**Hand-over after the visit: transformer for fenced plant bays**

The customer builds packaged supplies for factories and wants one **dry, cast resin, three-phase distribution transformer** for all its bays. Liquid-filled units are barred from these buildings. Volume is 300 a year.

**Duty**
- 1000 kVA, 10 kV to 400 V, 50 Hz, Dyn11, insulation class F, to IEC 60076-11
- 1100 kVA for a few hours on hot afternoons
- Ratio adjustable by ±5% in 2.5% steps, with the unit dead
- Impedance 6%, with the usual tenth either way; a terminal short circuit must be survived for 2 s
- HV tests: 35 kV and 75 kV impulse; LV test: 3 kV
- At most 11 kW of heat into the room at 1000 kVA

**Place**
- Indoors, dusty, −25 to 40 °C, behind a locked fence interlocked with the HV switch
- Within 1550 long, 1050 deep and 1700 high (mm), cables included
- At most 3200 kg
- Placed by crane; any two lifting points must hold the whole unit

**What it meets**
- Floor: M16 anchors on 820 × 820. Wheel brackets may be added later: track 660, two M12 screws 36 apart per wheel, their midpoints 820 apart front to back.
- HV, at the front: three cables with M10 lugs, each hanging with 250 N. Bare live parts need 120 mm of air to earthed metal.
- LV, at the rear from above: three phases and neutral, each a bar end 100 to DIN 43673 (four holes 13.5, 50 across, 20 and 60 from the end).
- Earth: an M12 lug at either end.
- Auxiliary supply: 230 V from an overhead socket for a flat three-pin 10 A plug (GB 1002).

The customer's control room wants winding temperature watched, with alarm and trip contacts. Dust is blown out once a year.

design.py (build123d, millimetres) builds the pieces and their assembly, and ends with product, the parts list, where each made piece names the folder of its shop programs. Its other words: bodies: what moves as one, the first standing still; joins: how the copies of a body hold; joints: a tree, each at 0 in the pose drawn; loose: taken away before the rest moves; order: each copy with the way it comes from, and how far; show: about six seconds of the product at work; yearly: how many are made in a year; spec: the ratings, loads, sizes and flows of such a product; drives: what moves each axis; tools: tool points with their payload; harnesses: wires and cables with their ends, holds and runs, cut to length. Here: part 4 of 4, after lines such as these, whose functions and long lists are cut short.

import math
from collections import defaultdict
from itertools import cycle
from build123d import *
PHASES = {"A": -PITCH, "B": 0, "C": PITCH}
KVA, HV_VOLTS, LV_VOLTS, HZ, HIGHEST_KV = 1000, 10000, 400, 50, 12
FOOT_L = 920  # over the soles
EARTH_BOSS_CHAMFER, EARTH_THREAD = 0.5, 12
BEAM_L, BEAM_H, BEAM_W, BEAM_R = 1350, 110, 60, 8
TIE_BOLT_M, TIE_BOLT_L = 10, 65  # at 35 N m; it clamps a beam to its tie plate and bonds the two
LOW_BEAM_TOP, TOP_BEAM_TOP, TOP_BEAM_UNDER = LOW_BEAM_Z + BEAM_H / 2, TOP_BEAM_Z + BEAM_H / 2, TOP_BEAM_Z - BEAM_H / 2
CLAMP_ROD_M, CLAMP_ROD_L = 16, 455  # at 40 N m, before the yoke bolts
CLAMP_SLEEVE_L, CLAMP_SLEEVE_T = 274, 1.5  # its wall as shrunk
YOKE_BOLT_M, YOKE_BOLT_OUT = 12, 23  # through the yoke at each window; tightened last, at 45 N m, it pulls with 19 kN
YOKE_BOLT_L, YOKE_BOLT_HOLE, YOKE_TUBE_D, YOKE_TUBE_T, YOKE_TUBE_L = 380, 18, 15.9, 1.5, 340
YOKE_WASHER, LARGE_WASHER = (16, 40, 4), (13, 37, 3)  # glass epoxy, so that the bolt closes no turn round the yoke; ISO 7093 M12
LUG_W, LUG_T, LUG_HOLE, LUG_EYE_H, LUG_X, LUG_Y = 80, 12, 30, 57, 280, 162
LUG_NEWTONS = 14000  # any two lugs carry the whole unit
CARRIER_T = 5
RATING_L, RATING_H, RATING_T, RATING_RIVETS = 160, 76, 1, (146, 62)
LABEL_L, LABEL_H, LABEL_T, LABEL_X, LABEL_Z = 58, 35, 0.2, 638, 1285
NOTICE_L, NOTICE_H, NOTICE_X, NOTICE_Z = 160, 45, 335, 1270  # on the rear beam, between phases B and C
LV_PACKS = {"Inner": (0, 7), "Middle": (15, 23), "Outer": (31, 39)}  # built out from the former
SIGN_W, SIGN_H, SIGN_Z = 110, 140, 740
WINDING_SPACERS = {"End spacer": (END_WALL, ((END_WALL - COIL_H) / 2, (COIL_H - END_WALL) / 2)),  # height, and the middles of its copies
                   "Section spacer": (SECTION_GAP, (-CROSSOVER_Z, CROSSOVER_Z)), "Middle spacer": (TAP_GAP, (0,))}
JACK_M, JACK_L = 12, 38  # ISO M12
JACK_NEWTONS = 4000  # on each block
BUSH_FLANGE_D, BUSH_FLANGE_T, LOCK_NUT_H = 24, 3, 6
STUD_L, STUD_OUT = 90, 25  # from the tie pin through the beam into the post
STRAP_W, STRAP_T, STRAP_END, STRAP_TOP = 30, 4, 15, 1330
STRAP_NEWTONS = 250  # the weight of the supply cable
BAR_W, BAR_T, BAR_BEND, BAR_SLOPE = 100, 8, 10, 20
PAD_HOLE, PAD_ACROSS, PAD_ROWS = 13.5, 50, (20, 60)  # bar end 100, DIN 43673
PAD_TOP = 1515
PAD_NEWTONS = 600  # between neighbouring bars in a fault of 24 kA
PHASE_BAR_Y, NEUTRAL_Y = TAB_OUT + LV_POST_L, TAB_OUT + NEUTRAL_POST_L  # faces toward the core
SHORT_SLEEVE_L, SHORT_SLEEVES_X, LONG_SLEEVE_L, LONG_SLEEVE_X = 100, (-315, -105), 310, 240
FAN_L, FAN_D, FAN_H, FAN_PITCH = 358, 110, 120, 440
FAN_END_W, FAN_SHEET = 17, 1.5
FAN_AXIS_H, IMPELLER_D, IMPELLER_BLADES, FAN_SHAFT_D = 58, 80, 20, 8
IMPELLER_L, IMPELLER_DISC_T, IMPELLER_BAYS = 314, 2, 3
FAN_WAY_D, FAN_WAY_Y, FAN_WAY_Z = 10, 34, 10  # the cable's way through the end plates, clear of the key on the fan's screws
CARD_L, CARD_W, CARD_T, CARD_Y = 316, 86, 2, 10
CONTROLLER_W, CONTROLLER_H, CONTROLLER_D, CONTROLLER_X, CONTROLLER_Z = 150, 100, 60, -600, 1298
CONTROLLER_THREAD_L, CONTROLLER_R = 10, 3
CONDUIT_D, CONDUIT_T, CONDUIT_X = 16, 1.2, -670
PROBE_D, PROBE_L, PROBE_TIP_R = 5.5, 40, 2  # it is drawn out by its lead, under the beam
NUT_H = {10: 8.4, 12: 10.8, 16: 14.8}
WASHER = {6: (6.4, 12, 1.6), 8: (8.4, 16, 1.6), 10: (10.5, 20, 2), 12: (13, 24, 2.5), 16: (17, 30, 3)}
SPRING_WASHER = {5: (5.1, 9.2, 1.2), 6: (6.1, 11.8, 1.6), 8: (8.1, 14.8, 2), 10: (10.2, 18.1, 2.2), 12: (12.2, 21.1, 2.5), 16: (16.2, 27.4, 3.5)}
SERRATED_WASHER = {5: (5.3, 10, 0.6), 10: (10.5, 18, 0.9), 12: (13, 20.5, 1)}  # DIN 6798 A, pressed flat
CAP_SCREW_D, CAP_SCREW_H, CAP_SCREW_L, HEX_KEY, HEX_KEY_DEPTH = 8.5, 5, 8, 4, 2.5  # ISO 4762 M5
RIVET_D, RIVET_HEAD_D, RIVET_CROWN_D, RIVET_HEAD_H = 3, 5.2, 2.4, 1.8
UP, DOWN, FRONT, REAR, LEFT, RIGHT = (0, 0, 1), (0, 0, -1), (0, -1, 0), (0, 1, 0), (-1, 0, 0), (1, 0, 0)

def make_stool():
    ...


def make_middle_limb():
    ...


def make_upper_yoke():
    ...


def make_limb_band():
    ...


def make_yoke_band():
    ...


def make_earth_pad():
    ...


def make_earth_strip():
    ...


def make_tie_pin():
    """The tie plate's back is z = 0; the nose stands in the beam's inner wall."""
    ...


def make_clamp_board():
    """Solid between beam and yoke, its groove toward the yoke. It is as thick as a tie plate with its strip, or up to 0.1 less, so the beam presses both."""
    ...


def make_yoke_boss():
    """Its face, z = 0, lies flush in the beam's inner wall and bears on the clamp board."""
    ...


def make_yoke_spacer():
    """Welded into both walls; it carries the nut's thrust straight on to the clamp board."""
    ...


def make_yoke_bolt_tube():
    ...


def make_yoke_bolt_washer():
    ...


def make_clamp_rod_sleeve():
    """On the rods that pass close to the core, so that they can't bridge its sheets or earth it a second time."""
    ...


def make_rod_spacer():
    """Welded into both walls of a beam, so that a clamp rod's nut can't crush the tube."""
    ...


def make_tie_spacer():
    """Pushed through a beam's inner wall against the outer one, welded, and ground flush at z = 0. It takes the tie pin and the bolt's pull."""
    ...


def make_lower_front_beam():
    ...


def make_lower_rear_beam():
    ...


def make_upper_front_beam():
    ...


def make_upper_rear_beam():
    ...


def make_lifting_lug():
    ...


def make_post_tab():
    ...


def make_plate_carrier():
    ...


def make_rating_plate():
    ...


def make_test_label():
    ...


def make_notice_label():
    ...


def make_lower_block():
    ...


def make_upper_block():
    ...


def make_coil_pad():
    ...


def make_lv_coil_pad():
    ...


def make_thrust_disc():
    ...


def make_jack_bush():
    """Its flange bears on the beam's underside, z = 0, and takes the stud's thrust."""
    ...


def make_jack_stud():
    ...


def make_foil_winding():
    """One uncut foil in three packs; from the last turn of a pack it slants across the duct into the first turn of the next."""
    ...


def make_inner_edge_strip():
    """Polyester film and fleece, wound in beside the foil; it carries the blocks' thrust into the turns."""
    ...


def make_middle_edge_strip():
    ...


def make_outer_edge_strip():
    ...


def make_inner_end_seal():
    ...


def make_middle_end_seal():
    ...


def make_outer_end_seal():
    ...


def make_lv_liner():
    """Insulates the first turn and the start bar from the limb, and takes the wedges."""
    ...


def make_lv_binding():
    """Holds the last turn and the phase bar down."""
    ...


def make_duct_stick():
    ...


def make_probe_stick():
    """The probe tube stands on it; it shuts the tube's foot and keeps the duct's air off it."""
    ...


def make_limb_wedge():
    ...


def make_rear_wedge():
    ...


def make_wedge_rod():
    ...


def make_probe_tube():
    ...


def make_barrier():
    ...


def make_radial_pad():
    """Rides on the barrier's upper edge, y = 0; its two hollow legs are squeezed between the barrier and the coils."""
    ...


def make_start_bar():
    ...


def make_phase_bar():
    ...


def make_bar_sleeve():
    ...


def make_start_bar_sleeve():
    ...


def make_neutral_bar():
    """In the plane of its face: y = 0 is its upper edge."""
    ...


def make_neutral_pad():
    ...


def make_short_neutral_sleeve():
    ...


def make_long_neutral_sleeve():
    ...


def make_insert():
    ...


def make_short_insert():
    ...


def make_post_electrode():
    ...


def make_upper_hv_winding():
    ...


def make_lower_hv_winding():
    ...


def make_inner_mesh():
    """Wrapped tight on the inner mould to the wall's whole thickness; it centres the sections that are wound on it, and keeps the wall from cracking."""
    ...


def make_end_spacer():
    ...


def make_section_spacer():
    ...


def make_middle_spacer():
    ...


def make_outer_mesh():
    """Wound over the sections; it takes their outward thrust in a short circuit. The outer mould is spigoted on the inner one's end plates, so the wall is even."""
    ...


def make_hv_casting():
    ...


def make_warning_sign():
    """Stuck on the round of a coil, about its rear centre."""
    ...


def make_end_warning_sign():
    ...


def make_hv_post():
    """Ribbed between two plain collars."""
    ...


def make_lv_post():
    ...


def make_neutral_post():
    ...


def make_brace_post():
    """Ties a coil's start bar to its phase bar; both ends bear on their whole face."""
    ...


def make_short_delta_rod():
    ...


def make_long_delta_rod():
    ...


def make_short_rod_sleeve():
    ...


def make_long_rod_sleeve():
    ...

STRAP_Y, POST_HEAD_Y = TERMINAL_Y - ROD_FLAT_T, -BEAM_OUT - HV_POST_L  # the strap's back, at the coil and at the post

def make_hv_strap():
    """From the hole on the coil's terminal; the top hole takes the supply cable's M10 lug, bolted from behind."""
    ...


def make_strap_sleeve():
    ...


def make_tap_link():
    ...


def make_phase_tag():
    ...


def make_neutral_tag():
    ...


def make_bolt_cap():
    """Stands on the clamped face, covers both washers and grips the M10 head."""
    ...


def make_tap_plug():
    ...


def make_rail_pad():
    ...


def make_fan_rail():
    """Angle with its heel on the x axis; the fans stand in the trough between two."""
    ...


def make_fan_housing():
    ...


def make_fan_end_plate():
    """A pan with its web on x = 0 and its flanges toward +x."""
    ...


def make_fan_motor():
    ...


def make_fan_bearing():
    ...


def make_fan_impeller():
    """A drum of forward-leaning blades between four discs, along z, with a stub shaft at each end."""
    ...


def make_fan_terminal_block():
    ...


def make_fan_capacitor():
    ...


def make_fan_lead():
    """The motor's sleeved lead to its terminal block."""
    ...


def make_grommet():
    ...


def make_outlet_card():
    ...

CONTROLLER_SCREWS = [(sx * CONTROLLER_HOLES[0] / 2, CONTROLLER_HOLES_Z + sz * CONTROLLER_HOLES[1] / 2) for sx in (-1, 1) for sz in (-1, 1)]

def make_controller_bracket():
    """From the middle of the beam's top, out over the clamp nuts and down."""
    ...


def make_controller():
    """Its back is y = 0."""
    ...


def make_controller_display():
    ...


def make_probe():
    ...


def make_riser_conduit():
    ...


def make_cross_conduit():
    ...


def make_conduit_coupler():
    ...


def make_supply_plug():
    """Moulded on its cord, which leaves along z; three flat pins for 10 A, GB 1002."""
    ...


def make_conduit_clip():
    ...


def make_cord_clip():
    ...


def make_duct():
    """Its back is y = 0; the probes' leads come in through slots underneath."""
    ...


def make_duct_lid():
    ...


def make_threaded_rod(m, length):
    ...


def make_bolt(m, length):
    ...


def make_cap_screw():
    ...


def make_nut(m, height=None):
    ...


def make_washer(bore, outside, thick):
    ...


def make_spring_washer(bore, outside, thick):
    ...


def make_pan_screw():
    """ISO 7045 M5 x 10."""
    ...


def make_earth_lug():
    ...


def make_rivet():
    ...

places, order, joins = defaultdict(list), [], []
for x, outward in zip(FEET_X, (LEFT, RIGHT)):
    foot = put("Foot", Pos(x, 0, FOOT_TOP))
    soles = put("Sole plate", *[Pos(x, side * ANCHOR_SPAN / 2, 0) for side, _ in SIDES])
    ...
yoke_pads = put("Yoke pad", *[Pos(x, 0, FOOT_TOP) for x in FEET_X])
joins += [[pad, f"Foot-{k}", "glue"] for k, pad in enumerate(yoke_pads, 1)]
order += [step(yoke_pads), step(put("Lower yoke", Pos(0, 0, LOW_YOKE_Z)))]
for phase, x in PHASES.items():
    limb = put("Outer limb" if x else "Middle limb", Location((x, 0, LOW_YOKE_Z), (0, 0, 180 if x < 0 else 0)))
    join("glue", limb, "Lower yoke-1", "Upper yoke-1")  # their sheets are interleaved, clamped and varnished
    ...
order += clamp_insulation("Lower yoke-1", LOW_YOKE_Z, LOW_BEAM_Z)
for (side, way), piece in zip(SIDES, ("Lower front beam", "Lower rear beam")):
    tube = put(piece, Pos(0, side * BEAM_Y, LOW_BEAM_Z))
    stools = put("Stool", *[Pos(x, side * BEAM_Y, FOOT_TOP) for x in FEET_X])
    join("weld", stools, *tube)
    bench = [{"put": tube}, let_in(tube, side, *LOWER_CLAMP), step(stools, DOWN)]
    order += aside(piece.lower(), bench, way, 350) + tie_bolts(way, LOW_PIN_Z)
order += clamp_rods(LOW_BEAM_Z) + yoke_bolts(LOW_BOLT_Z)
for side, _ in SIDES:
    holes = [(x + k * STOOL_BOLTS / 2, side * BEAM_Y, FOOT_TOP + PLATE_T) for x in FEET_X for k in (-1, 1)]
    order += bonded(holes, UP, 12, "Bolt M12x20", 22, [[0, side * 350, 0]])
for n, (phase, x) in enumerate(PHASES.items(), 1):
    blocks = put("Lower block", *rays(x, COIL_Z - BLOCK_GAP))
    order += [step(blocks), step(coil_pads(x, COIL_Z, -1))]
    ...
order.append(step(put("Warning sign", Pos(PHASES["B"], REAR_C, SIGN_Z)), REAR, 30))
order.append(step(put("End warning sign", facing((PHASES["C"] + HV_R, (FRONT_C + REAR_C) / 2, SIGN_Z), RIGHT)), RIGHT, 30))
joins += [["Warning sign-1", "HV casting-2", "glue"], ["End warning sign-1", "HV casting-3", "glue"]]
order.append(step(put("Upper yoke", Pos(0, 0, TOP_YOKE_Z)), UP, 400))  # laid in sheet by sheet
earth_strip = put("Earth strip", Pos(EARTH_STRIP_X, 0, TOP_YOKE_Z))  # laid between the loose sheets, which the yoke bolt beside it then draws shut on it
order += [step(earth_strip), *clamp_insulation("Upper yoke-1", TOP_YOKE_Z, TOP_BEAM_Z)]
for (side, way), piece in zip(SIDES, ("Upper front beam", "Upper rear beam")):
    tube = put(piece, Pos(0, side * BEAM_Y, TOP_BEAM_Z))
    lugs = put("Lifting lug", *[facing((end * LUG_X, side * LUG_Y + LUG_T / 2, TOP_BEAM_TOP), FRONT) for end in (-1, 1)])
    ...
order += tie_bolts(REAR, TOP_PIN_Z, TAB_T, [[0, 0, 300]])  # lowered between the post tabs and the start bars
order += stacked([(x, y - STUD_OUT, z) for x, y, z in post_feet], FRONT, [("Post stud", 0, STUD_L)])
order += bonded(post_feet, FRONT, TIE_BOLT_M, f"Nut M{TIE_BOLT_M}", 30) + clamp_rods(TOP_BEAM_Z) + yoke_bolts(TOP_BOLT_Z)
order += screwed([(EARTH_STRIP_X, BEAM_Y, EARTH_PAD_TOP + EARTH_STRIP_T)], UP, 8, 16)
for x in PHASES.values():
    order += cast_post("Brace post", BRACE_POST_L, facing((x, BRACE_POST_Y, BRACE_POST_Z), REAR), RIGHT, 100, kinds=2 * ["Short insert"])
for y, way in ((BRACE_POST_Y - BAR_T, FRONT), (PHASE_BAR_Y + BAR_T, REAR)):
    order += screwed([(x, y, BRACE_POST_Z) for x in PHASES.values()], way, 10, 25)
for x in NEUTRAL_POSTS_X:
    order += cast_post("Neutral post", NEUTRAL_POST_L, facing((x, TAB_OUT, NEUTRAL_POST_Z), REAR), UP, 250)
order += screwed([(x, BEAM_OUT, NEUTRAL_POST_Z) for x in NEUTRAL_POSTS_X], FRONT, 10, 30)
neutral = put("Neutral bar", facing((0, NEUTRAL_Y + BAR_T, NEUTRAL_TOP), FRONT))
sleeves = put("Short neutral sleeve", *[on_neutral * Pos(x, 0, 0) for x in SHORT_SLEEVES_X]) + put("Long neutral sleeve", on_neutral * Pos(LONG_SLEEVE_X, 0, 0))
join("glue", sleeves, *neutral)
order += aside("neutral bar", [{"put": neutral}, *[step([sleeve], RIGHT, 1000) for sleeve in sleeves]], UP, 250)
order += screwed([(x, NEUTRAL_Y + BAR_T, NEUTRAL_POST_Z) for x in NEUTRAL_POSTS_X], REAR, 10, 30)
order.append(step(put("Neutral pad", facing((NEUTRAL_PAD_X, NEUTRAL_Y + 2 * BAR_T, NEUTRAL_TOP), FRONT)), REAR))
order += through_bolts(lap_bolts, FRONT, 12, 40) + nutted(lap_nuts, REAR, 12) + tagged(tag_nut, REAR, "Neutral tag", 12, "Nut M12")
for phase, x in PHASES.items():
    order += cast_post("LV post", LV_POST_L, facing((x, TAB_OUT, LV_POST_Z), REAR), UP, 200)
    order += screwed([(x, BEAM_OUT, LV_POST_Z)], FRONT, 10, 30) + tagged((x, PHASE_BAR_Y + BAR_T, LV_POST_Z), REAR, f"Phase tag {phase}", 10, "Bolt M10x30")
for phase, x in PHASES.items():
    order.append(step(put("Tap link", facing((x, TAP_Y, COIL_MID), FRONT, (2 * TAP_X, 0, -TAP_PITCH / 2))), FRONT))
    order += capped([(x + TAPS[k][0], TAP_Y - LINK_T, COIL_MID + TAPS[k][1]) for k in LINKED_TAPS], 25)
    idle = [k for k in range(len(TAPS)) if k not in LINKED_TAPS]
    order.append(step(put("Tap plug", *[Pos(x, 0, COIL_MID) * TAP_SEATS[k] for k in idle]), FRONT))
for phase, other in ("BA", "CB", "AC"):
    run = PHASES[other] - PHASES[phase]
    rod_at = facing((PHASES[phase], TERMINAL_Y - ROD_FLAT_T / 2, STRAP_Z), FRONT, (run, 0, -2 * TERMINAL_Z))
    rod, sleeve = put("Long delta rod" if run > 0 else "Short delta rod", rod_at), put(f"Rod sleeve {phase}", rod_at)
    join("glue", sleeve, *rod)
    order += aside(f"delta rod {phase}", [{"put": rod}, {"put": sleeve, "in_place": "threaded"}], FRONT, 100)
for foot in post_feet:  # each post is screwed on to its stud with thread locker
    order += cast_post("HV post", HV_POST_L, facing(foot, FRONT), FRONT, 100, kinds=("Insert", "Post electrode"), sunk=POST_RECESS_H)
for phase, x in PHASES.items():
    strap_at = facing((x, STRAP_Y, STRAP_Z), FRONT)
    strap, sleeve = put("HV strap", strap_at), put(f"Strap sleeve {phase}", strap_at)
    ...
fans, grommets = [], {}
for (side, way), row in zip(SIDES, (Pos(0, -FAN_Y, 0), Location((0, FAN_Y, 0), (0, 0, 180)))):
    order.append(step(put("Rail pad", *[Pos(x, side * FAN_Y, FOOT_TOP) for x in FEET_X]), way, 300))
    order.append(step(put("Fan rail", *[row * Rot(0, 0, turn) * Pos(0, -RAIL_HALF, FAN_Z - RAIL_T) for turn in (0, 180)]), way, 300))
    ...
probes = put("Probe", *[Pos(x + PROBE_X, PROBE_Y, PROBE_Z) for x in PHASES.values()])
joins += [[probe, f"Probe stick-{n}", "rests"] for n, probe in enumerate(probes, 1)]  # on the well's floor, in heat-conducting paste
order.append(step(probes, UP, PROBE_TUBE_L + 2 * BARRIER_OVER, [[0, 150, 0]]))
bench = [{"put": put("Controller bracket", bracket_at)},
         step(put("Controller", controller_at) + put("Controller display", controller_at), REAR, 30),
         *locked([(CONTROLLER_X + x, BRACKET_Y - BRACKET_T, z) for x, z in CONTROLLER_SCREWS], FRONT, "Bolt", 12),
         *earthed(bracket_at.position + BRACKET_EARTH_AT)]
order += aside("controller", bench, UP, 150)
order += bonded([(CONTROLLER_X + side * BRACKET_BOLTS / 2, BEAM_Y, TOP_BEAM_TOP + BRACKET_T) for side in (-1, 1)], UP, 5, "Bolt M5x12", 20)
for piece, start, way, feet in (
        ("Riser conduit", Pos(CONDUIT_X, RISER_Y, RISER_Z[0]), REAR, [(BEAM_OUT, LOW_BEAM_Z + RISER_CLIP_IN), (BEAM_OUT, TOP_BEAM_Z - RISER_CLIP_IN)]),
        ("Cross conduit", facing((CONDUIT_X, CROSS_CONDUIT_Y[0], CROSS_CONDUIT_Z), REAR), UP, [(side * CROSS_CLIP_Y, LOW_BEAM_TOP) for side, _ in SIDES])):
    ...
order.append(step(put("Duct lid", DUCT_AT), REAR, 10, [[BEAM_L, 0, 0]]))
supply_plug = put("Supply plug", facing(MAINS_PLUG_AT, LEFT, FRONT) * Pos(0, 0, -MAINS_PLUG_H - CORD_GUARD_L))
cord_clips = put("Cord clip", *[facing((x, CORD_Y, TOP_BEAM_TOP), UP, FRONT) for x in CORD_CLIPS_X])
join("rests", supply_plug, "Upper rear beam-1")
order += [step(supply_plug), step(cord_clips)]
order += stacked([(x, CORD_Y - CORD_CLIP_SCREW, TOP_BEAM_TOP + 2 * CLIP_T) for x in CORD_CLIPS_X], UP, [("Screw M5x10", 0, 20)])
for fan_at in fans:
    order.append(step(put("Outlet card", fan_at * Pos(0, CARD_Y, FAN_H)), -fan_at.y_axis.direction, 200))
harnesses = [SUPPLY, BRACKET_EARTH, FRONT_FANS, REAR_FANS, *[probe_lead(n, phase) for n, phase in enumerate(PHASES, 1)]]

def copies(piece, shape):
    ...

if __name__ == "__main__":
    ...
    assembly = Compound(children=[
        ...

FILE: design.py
        *copies("Tie pin", make_tie_pin()),  # Tie pin
        *copies("Limb band", make_limb_band()),  # Limb band
        *copies("Middle limb", make_middle_limb()),  # Middle limb
        *copies("Yoke band", make_yoke_band()),  # Yoke band
        *copies("Clamp board", make_clamp_board()),  # Clamp board
        *copies("Lower front beam", make_lower_front_beam()),  # Lower front beam
        *copies("Stool", make_stool()),  # Stool
        *copies("Lower rear beam", make_lower_rear_beam()),  # Lower rear beam
        *copies("Tie spacer", make_tie_spacer()),  # Tie spacer
        *copies("Yoke boss", make_yoke_boss()),  # Yoke boss
        *copies("Yoke spacer", make_yoke_spacer()),  # Yoke spacer
        *copies("Yoke bolt tube", make_yoke_bolt_tube()),  # Yoke bolt tube
        *copies("Yoke bolt", make_threaded_rod(YOKE_BOLT_M, YOKE_BOLT_L)),  # Yoke bolt
        *copies("Yoke bolt washer", make_yoke_bolt_washer()),  # Yoke bolt washer
        *copies("Rod spacer", make_rod_spacer()),  # Rod spacer
        *copies("Lower block", make_lower_block()),  # Lower block
        *copies("Coil pad", make_coil_pad()),  # Coil pad
        *copies("LV coil pad", make_lv_coil_pad()),  # LV coil pad
        *copies("Upper HV winding", make_upper_hv_winding()),  # Upper HV winding
        *copies("Lower HV winding", make_lower_hv_winding()),  # Lower HV winding
        *copies("Inner mesh", make_inner_mesh()),  # Inner mesh
        *copies("Outer mesh", make_outer_mesh()),  # Outer mesh
        *copies("End spacer", make_end_spacer()),  # End spacer
        *copies("Section spacer", make_section_spacer()),  # Section spacer
        *copies("Middle spacer", make_middle_spacer()),  # Middle spacer
        *copies("Insert", make_insert()),  # Insert
        *copies("HV casting", make_hv_casting()),  # HV casting
        *copies("Warning sign", make_warning_sign()),  # Warning sign
        *copies("End warning sign", make_end_warning_sign()),  # End warning sign
        *copies("Barrier", make_barrier()),  # Barrier
        *copies("Start bar", make_start_bar()),  # Start bar
        *copies("Foil winding", make_foil_winding()),  # Foil winding
        *copies("Inner edge strip", make_inner_edge_strip()),  # Inner edge strip
        *copies("Inner end seal", make_inner_end_seal()),  # Inner end seal
        *copies("Duct stick", make_duct_stick()),  # Duct stick
        *copies("Probe stick", make_probe_stick()),  # Probe stick
        *copies("Middle edge strip", make_middle_edge_strip()),  # Middle edge strip
        *copies("Middle end seal", make_middle_end_seal()),  # Middle end seal
        *copies("Outer edge strip", make_outer_edge_strip()),  # Outer edge strip
        *copies("Outer end seal", make_outer_end_seal()),  # Outer end seal
        *copies("Phase bar", make_phase_bar()),  # Phase bar
        *copies("LV liner", make_lv_liner()),  # LV liner
        *copies("LV binding", make_lv_binding()),  # LV binding
        *copies("Probe tube", make_probe_tube()),  # Probe tube
        *copies("Start bar sleeve", make_start_bar_sleeve()),  # Start bar sleeve
        *copies("Bar sleeve A", make_bar_sleeve()),  # Bar sleeve A
        *copies("Limb wedge", make_limb_wedge()),  # Limb wedge
        *copies("Rear wedge", make_rear_wedge()),  # Rear wedge
        *copies("Wedge rod", make_wedge_rod()),  # Wedge rod
        *copies("Radial pad", make_radial_pad()),  # Radial pad
        *copies("Probe", make_probe()),  # Probe
        *copies("Upper block", make_upper_block()),  # Upper block
        *copies("Thrust disc", make_thrust_disc()),  # Thrust disc
        *copies("Jack bush", make_jack_bush()),  # Jack bush
        *copies("Jack stud", make_jack_stud()),  # Jack stud
        *copies("Lock nut", make_nut(JACK_M, LOCK_NUT_H)),  # Lock nut
        *copies("Bar sleeve B", make_bar_sleeve()),  # Bar sleeve B
        *copies("Bar sleeve C", make_bar_sleeve()),  # Bar sleeve C
        *copies("Upper yoke", make_upper_yoke()),  # Upper yoke
        *copies("Upper front beam", make_upper_front_beam()),  # Upper front beam
        *copies("Lifting lug", make_lifting_lug()),  # Lifting lug
        *copies("Plate carrier", make_plate_carrier()),  # Plate carrier
        *copies("Test label", make_test_label()),  # Test label
        *copies("Notice label", make_notice_label()),  # Notice label
        *copies("Rating plate", make_rating_plate()),  # Rating plate
        *copies("Post stud", make_threaded_rod(TIE_BOLT_M, STUD_L)),  # Post stud
        *copies("HV post", make_hv_post()),  # HV post
        *copies("Post electrode", make_post_electrode()),  # Post electrode
        *copies("Upper rear beam", make_upper_rear_beam()),  # Upper rear beam
        *copies("Earth pad", make_earth_pad()),  # Earth pad
        *copies("Post tab", make_post_tab()),  # Post tab
        *copies("Earth strip", make_earth_strip()),  # Earth strip
        *copies("Neutral post", make_neutral_post()),  # Neutral post
        *copies("Neutral bar", make_neutral_bar()),  # Neutral bar
        *copies("Short neutral sleeve", make_short_neutral_sleeve()),  # Short neutral sleeve
        *copies("Long neutral sleeve", make_long_neutral_sleeve()),  # Long neutral sleeve
        *copies("Neutral pad", make_neutral_pad()),  # Neutral pad
        *copies("Neutral tag", make_neutral_tag()),  # Neutral tag
        *copies("LV post", make_lv_post()),  # LV post
        *copies("Brace post", make_brace_post()),  # Brace post
        *copies("Short insert", make_short_insert()),  # Short insert
        *copies("Phase tag A", make_phase_tag()),  # Phase tag A
        *copies("Phase tag B", make_phase_tag()),  # Phase tag B
        *copies("Phase tag C", make_phase_tag()),  # Phase tag C
        *copies("Short delta rod", make_short_delta_rod()),  # Short delta rod
        *copies("Rod sleeve B", make_short_rod_sleeve()),  # Rod sleeve B
        *copies("Rod sleeve C", make_short_rod_sleeve()),  # Rod sleeve C
        *copies("Long delta rod", make_long_delta_rod()),  # Long delta rod
        *copies("Rod sleeve A", make_long_rod_sleeve()),  # Rod sleeve A
        *copies("HV strap", make_hv_strap()),  # HV strap
        *copies("Strap sleeve A", make_strap_sleeve()),  # Strap sleeve A
        *copies("Tap link", make_tap_link()),  # Tap link
        *copies("Bolt cap", make_bolt_cap()),  # Bolt cap
        *copies("Tap plug", make_tap_plug()),  # Tap plug
        *copies("Strap sleeve B", make_strap_sleeve()),  # Strap sleeve B
        *copies("Strap sleeve C", make_strap_sleeve()),  # Strap sleeve C
        *copies("Rail pad", make_rail_pad()),  # Rail pad
        *copies("Fan rail", make_fan_rail()),  # Fan rail
        *copies("Fan housing", make_fan_housing()),  # Fan housing
        *copies("Fan motor", make_fan_motor()),  # Fan motor
        *copies("Fan bearing", make_fan_bearing()),  # Fan bearing
        *copies("Fan terminal block", make_fan_terminal_block()),  # Fan terminal block
        *copies("Fan capacitor", make_fan_capacitor()),  # Fan capacitor
        *copies("Fan lead", make_fan_lead()),  # Fan lead
        *copies("Fan end plate", make_fan_end_plate()),  # Fan end plate
        *copies("Fan impeller", make_fan_impeller()),  # Fan impeller
        *copies("Grommet", make_grommet()),  # Grommet
        *copies("Controller bracket", make_controller_bracket()),  # Controller bracket
        *copies("Controller", make_controller()),  # Controller
        *copies("Controller display", make_controller_display()),  # Controller display
        *copies("Riser conduit", make_riser_conduit()),  # Riser conduit
        *copies("Conduit clip", make_conduit_clip()),  # Conduit clip
        *copies("Cross conduit", make_cross_conduit()),  # Cross conduit
        *copies("Conduit coupler", make_conduit_coupler()),  # Conduit coupler
        *copies("Supply plug", make_supply_plug()),  # Supply plug
        *copies("Cord clip", make_cord_clip()),  # Cord clip
        *copies("Duct", make_duct()),  # Duct
        *copies("Duct lid", make_duct_lid()),  # Duct lid
        *copies("Outlet card", make_outlet_card()),  # Outlet card
        *copies("Bolt M10x25", make_bolt(10, 25)),  # Bolt M10x25
        *copies("Bolt M10x30", make_bolt(10, 30)),  # Bolt M10x30
        *copies("Bolt M10x65", make_bolt(TIE_BOLT_M, TIE_BOLT_L)),  # Bolt M10x65
        *copies("Bolt M12x20", make_bolt(12, 20)),  # Bolt M12x20
        *copies("Bolt M12x25", make_bolt(12, 25)),  # Bolt M12x25
        *copies("Bolt M12x40", make_bolt(12, 40)),  # Bolt M12x40
        *copies("Cap screw M5x8", make_cap_screw()),  # Cap screw M5x8
        *copies("Bolt M5x12", make_bolt(5, 12)),  # Bolt M5x12
        *copies("Bolt M6x25", make_bolt(6, 25)),  # Bolt M6x25
        *copies("Bolt M8x16", make_bolt(8, 16)),  # Bolt M8x16
        *copies("Clamp rod", make_threaded_rod(CLAMP_ROD_M, CLAMP_ROD_L)),  # Clamp rod
        *copies("Clamp rod sleeve", make_clamp_rod_sleeve()),  # Clamp rod sleeve
        *copies("Serrated lock washer M5", make_washer(*SERRATED_WASHER[5])),  # Serrated lock washer M5
        *copies("Serrated lock washer M10", make_washer(*SERRATED_WASHER[10])),  # Serrated lock washer M10
        *copies("Serrated lock washer M12", make_washer(*SERRATED_WASHER[12])),  # Serrated lock washer M12
        *copies("Large washer M12", make_washer(*LARGE_WASHER)),  # Large washer M12
        *copies("Earth lug", make_earth_lug()),  # Earth lug
        *copies("Earth screw", make_pan_screw()),  # Earth screw
        *copies("Nut M10", make_nut(10)),  # Nut M10
        *copies("Nut M12", make_nut(12)),  # Nut M12
        *copies("Nut M16", make_nut(16)),  # Nut M16
        *copies("Rivet", make_rivet()),  # Rivet
        *copies("Screw M5x10", make_pan_screw()),  # Screw M5x10
        *copies("Spring washer M10", make_spring_washer(*SPRING_WASHER[10])),  # Spring washer M10
        *copies("Spring washer M12", make_spring_washer(*SPRING_WASHER[12])),  # Spring washer M12
        *copies("Spring washer M16", make_spring_washer(*SPRING_WASHER[16])),  # Spring washer M16
        *copies("Spring washer M5", make_spring_washer(*SPRING_WASHER[5])),  # Spring washer M5
        *copies("Spring washer M6", make_spring_washer(*SPRING_WASHER[6])),  # Spring washer M6
        *copies("Spring washer M8", make_spring_washer(*SPRING_WASHER[8])),  # Spring washer M8
        *copies("Washer M10", make_washer(*WASHER[10])),  # Washer M10
        *copies("Washer M12", make_washer(*WASHER[12])),  # Washer M12
        *copies("Washer M16", make_washer(*WASHER[16])),  # Washer M16
        *copies("Washer M6", make_washer(*WASHER[6])),  # Washer M6
        *copies("Washer M8", make_washer(*WASHER[8])),  # Washer M8
    ])

BLUE, RESIN, GLASS_EPOXY, TINNED, ZINC = "#2a72ad paint", "#d9291c plastic", "#c9a63c plastic", "tinned", "zinc steel"
PHASE_COLOUR, NEUTRAL_COLOUR = {"A": "#f7e631", "B": "#33d3b8", "C": "#ef5f45"}, "#2a2a2e"
STEEL, CORE_STEEL, COPPER, EPOXY = "mild steel S235", "grain-oriented electrical steel", "copper ETP", "cast epoxy"
TURNING_STEEL, PIN_STEEL, STAINLESS, BRASS, ALUMINIUM = "free-cutting steel 11SMnPb30", "steel C45", "stainless steel 304", "brass C360", "aluminium 5052-H32"
FAN = f"cross-flow fan with capacitor motor 230 V 45 W and thermal protector, 2700 rpm, 500 m3/h, impeller {IMPELLER_D} x {IMPELLER_L}"
CONTROLLER = "dry-transformer temperature controller 230 V 8 W, three Pt100 inputs, fused fan output, alarm, trip, RS485"
DUCT = "PVC mini trunking 25 x 25 with lid"
FAN_NUMBERS = range(1, len(fans) + 1)


def made(material, finish, *names):
    return {name: {"folder": name.lower().replace(" ", "_"), "material": material, "finish": finish} for name in names}


def unit_part(unit, material, finish, grams, **more):
    return {"bought": unit, "material": material, "finish": finish, "grams": grams, **more}


def shrink_sleeve(size, colour, grams):
    return unit_part(f"adhesive-lined heat-shrink busbar sleeve {size}", "polyolefin", f"{colour} plastic", grams, flexible=True)


product = {
    "name": "Cast resin dry-type transformer 1000 kVA 10/0.4 kV",
    "yearly": 300,
    "pieces": {
        **made(STEEL, BLUE, "Foot", "Sole plate", "Towing plate", "Earth boss", "Stool", "Tie plate", "Lifting lug", "Post tab", "Plate carrier", "Earth pad",
               "Lower front beam", "Lower rear beam", "Upper front beam", "Upper rear beam", "Rail pad", "Fan rail", "Controller bracket"),
        **made(STEEL, BLUE, "Yoke boss", "Yoke spacer", "Rod spacer", "Tie spacer"),
        **made(STEEL, ZINC, "Thrust disc"),
        **made(PIN_STEEL, ZINC, "Tie pin"),
        **made(TURNING_STEEL, ZINC, "Jack bush", "Jack stud"),
        **made(CORE_STEEL, "#26262a paint", "Outer limb", "Middle limb", "Lower yoke", "Upper yoke"),
        **made("insulation winding", "#26262a plastic", "Limb band", "Yoke band"),
        **made("insulation winding", GLASS_EPOXY, "Barrier"),
        **made("insulation winding", RESIN, "LV liner", "LV binding", "Inner mesh", "Outer mesh"),
        **made("insulation winding", "#e6dfc4 plastic", *[f"{pack} edge strip" for pack in LV_PACKS]),
        **made("G10 laminate", GLASS_EPOXY, "Yoke pad", "Tie strip", "Clamp board", "Yoke bolt washer"),
        **made("pultruded GRP", GLASS_EPOXY, "Duct stick", "Probe stick", "Limb wedge", "Rear wedge", "Wedge rod", "Probe tube", "Yoke bolt tube"),
        **made("silicone", "#b82a20 plastic", "Coil pad", "LV coil pad", "Radial pad"),
        **made("silicone", "#f0533a plastic", "Bolt cap", "Tap plug"),
        **made(EPOXY, RESIN, "HV casting", "Lower block", "Upper block", "HV post", "LV post", "Neutral post", "Brace post", *WINDING_SPACERS,
               *[f"{pack} end seal" for pack in LV_PACKS]),
        **made("copper winding", "copper", "Upper HV winding", "Lower HV winding", "Foil winding"),
        **made(COPPER, TINNED, "Start bar", "Phase bar", "Neutral bar", "Neutral pad", "Short delta rod", "Long delta rod", "HV strap", "Tap link", "Earth strip"),
        **made(BRASS, "brass", "Insert", "Short insert", "Post electrode"),
        **made(ALUMINIUM, "aluminium", "Neutral tag"),
        **made(STAINLESS, "stainless steel", "Rating plate"),
        **made("PVC", "white plastic", "Riser conduit", "Cross conduit"),
        **made("card", "#e6c694 plastic", "Outlet card"),
        **{f"Phase tag {phase}": {"folder": "phase_tag", "material": ALUMINIUM, "finish": f"{colour} paint"} for phase, colour in PHASE_COLOUR.items()},
        **{f"Rod sleeve {phase}": shrink_sleeve(f"25/10, 10 kV, phase {phase}", colour, 90 if phase == "A" else 60) for phase, colour in PHASE_COLOUR.items()},
        **{f"Strap sleeve {phase}": shrink_sleeve(f"30/12, 10 kV, phase {phase}", colour, 16) for phase, colour in PHASE_COLOUR.items()},
        **{f"Bar sleeve {phase}": shrink_sleeve(f"100/50, 1 kV, phase {phase}", colour, 40) for phase, colour in PHASE_COLOUR.items()},
        "Start bar sleeve": shrink_sleeve("100/50, 1 kV, neutral", NEUTRAL_COLOUR, 30),
        "Short neutral sleeve": shrink_sleeve(f"80/40 x {SHORT_SLEEVE_L}, 1 kV", NEUTRAL_COLOUR, 10),
        "Long neutral sleeve": shrink_sleeve(f"80/40 x {LONG_SLEEVE_L}, 1 kV", NEUTRAL_COLOUR, 30),

        "Test label": unit_part(f"self-adhesive polyester label {LABEL_L} x {LABEL_H}", "PET", "white plastic", 0.6),
        "Notice label": unit_part(f"self-adhesive polyester label {NOTICE_L} x {NOTICE_H}", "PET", "white plastic", 2),
        **{name: unit_part(f"self-adhesive polyester high-voltage sign {SIGN_W} x {SIGN_H}, for the {side}", "PET", "#f2c41d plastic", 4)
           for name, side in (("Warning sign", "rear"), ("End warning sign", "end"))},
        "Fan housing": unit_part(FAN, "aluminium", "#dcdce0 paint", 450),
        "Fan end plate": unit_part(FAN, "galvanised steel", ZINC, 230),
        "Fan motor": unit_part(FAN, "steel with copper", "aluminium", 900),
        "Fan bearing": unit_part(FAN, "steel", ZINC, 50),
        "Fan impeller": unit_part(FAN, "aluminium", "aluminium", 280),
        "Fan terminal block": unit_part(FAN, "PA6 with brass", "#d8d2c0 plastic", 10),
        "Fan capacitor": unit_part(FAN, "ABS with film", "black plastic", 15),
        "Fan lead": unit_part(FAN, "copper wire in glass sleeve", "white plastic", 4),
        "Grommet": unit_part(f"membrane grommet, pierced by its cable, for hole {FAN_WAY_D} in sheet {FAN_SHEET}", "rubber EPDM", "black rubber", 0.6),
        "Controller": unit_part(CONTROLLER, "steel case with board", "#c9ccd0 paint", 900, threads=[
            {"male": False, "d": 5, "pitch": 0.8, "from": [x, 0, z - CONTROLLER_Z], "to": [x, CONTROLLER_THREAD_L, z - CONTROLLER_Z]} for x, z in CONTROLLER_SCREWS]),
        "Controller display": unit_part(CONTROLLER, "acrylic", "#8a2440 plastic", 5),
        "Probe": unit_part(f"Pt100 winding probe {PROBE_D} x {PROBE_L} in an insulating sheath, screened three-wire lead", "glass epoxy", "white plastic", 3),
        "Duct": unit_part(DUCT, "PVC", "white plastic", 115),
        "Duct lid": unit_part(DUCT, "PVC", "white plastic", 45),
        "Conduit clip": unit_part("one-screw loop clip for conduit 16", "PA6", "white plastic", 2),
        "Cord clip": unit_part("one-screw loop clip for cable 6, heat-stabilised", "PA6", "black plastic", 1),
        "Conduit coupler": unit_part(f"slip coupler for conduit {CONDUIT_D}", "PVC", "white plastic", 7),
        "Supply plug": unit_part("moulded three-pin mains plug 10 A, GB 1002", "PVC with brass", "#a9abb0 plastic", 30),
        "Clamp rod": {"bought": f"ROD M{CLAMP_ROD_M}x{CLAMP_ROD_L}"},
        "Clamp rod sleeve": unit_part(f"clear adhesive-lined heat-shrink sleeve 24/8 x {CLAMP_SLEEVE_L}", "polyolefin", "clear", 22, flexible=True),
        "Yoke bolt": {"bought": f"ROD M{YOKE_BOLT_M}x{YOKE_BOLT_L}"},
        "Post stud": {"bought": f"ROD M{TIE_BOLT_M}x{STUD_L}"},
        "Lock nut": {"bought": f"ISO4035 M{JACK_M}"},
        "Screw M5x10": {"bought": "ISO7045 M5x10"},
        "Cap screw M5x8": {"bought": f"ISO4762 M5x{CAP_SCREW_L}", "finish": ZINC},
        "Large washer M12": unit_part("large washer M12, ISO 7093, 13 x 37 x 3", ZINC, ZINC, 22),
        **{f"Serrated lock washer M{m}": unit_part(f"serrated lock washer M{m}, DIN 6798 A", ZINC, ZINC, grams) for m, grams in zip(SERRATED_WASHER, (0.3, 1.2, 1.5))},
        "Earth lug": unit_part("crimp ring terminal M5, DIN 46234 5-2.5", "copper", TINNED, 1),
        "Earth screw": {"bought": "ISO7045 M5x10"},
        "Rivet": {"bought": f"RIVET {RIVET_D}x{RATING_T + CARRIER_T}"},
        **{name: {"bought": f"ISO4017 {name.split()[1]}"} for name in places if name.startswith("Bolt M")},
        **{f"Nut M{m}": {"bought": f"ISO4032 M{m}"} for m in NUT_H},
        **{f"Washer M{m}": {"bought": f"ISO7089 M{m}"} for m in WASHER},
        **{f"Spring washer M{m}": unit_part(f"spring lock washer M{m}, DIN 127 B, {bore} x {outside} x {thick}", ZINC, ZINC, grams)
           for (m, (bore, outside, thick)), grams in zip(SPRING_WASHER.items(), (0.4, 0.8, 1.6, 2.6, 3.8, 8.9))},
    },
    "bodies": {"frame": ["Foot-1"],
               **{f"impeller {n}": [f"Fan impeller-{n}"] for n in FAN_NUMBERS},
               **{f"card {n}": [f"Outlet card-{n}"] for n in FAN_NUMBERS}},
    "joins": joins,
    "joints": [*[{"name": f"fan {n}", "type": "hinge", "on": "frame", "moves": f"impeller {n}",
                  "at": list((at * Pos(0, 0, FAN_AXIS_H)).position), "axis": list(-at.x_axis.direction)} for n, at in zip(FAN_NUMBERS, fans)],
               *[{"name": f"card {n}", "type": "slide", "on": "frame", "moves": f"card {n}", "loose": True, "range": [0, 120],
                  "at": list((at * Pos(0, CARD_Y, FAN_H)).position), "axis": list(-at.y_axis.direction)} for n, at in zip(FAN_NUMBERS, fans)]],
    "drives": [{"joint": f"fan {n}", "by": [f"Fan motor-{n}", f"Fan impeller-{n}"], "rated": 0.08, "peak": 0.15, "speed": 16200, "brake": False} for n in FAN_NUMBERS],
    "order": order,
    "harnesses": harnesses,
    "show": [{"move": {f"card {n}": 120 for n in FAN_NUMBERS}, "seconds": 2},
             {"move": {f"fan {n}": 1440 for n in FAN_NUMBERS}, "seconds": 4, "steady": True}],
    "spec": {"size": [BEAM_L, FOOT_L, PAD_TOP],
             "grams": 2850000,
             "volts": HV_VOLTS, "amps": 57.7, "hz": HZ, "ka": 0.96, "bil_kv": 75, "watts_lost": 9900, "cooling": "AN/AF", "ip": 0,  # IP00: the site fences it in
             "mates": [*[[f"Phase bar-{n}", "bar end 100"] for n in (1, 2, 3)], ["Neutral pad-1", "bar end 100"],
                       *[[f"HV strap-{n}", "lug M10", [x, POST_HEAD_Y - STRAP_T, STRAP_TOP - STRAP_END], list(FRONT)] for n, x in enumerate(PHASES.values(), 1)],
                       *[[f"Earth boss-{n}", f"M{EARTH_THREAD}"] for n in (1, 2)]],
             "loads": [{"on": "Lifting lug-1", "newtons": LUG_NEWTONS, "way": list(UP), "at": [-LUG_X, -LUG_Y, TOP_BEAM_TOP + LUG_EYE_H + LUG_HOLE / 2]},
                       {"on": "Jack stud-1", "newtons": JACK_NEWTONS, "way": list(UP), "at": list(places["Jack stud"][0].position)},
                       {"on": "Phase bar-2", "newtons": PAD_NEWTONS, "way": list(RIGHT), "at": [-BAR_W / 2, PHASE_BAR_Y + BAR_T / 2, PAD_TOP - PAD_ROWS[1]]},
                       {"on": "HV strap-2", "newtons": STRAP_NEWTONS, "way": list(DOWN), "at": [0, POST_HEAD_Y - STRAP_T / 2, STRAP_TOP]}],
             "swap": {"pull": list(UP), "grip": "Lifting lug-1", "release": "bolts", "live": False, "tools": True}},
}
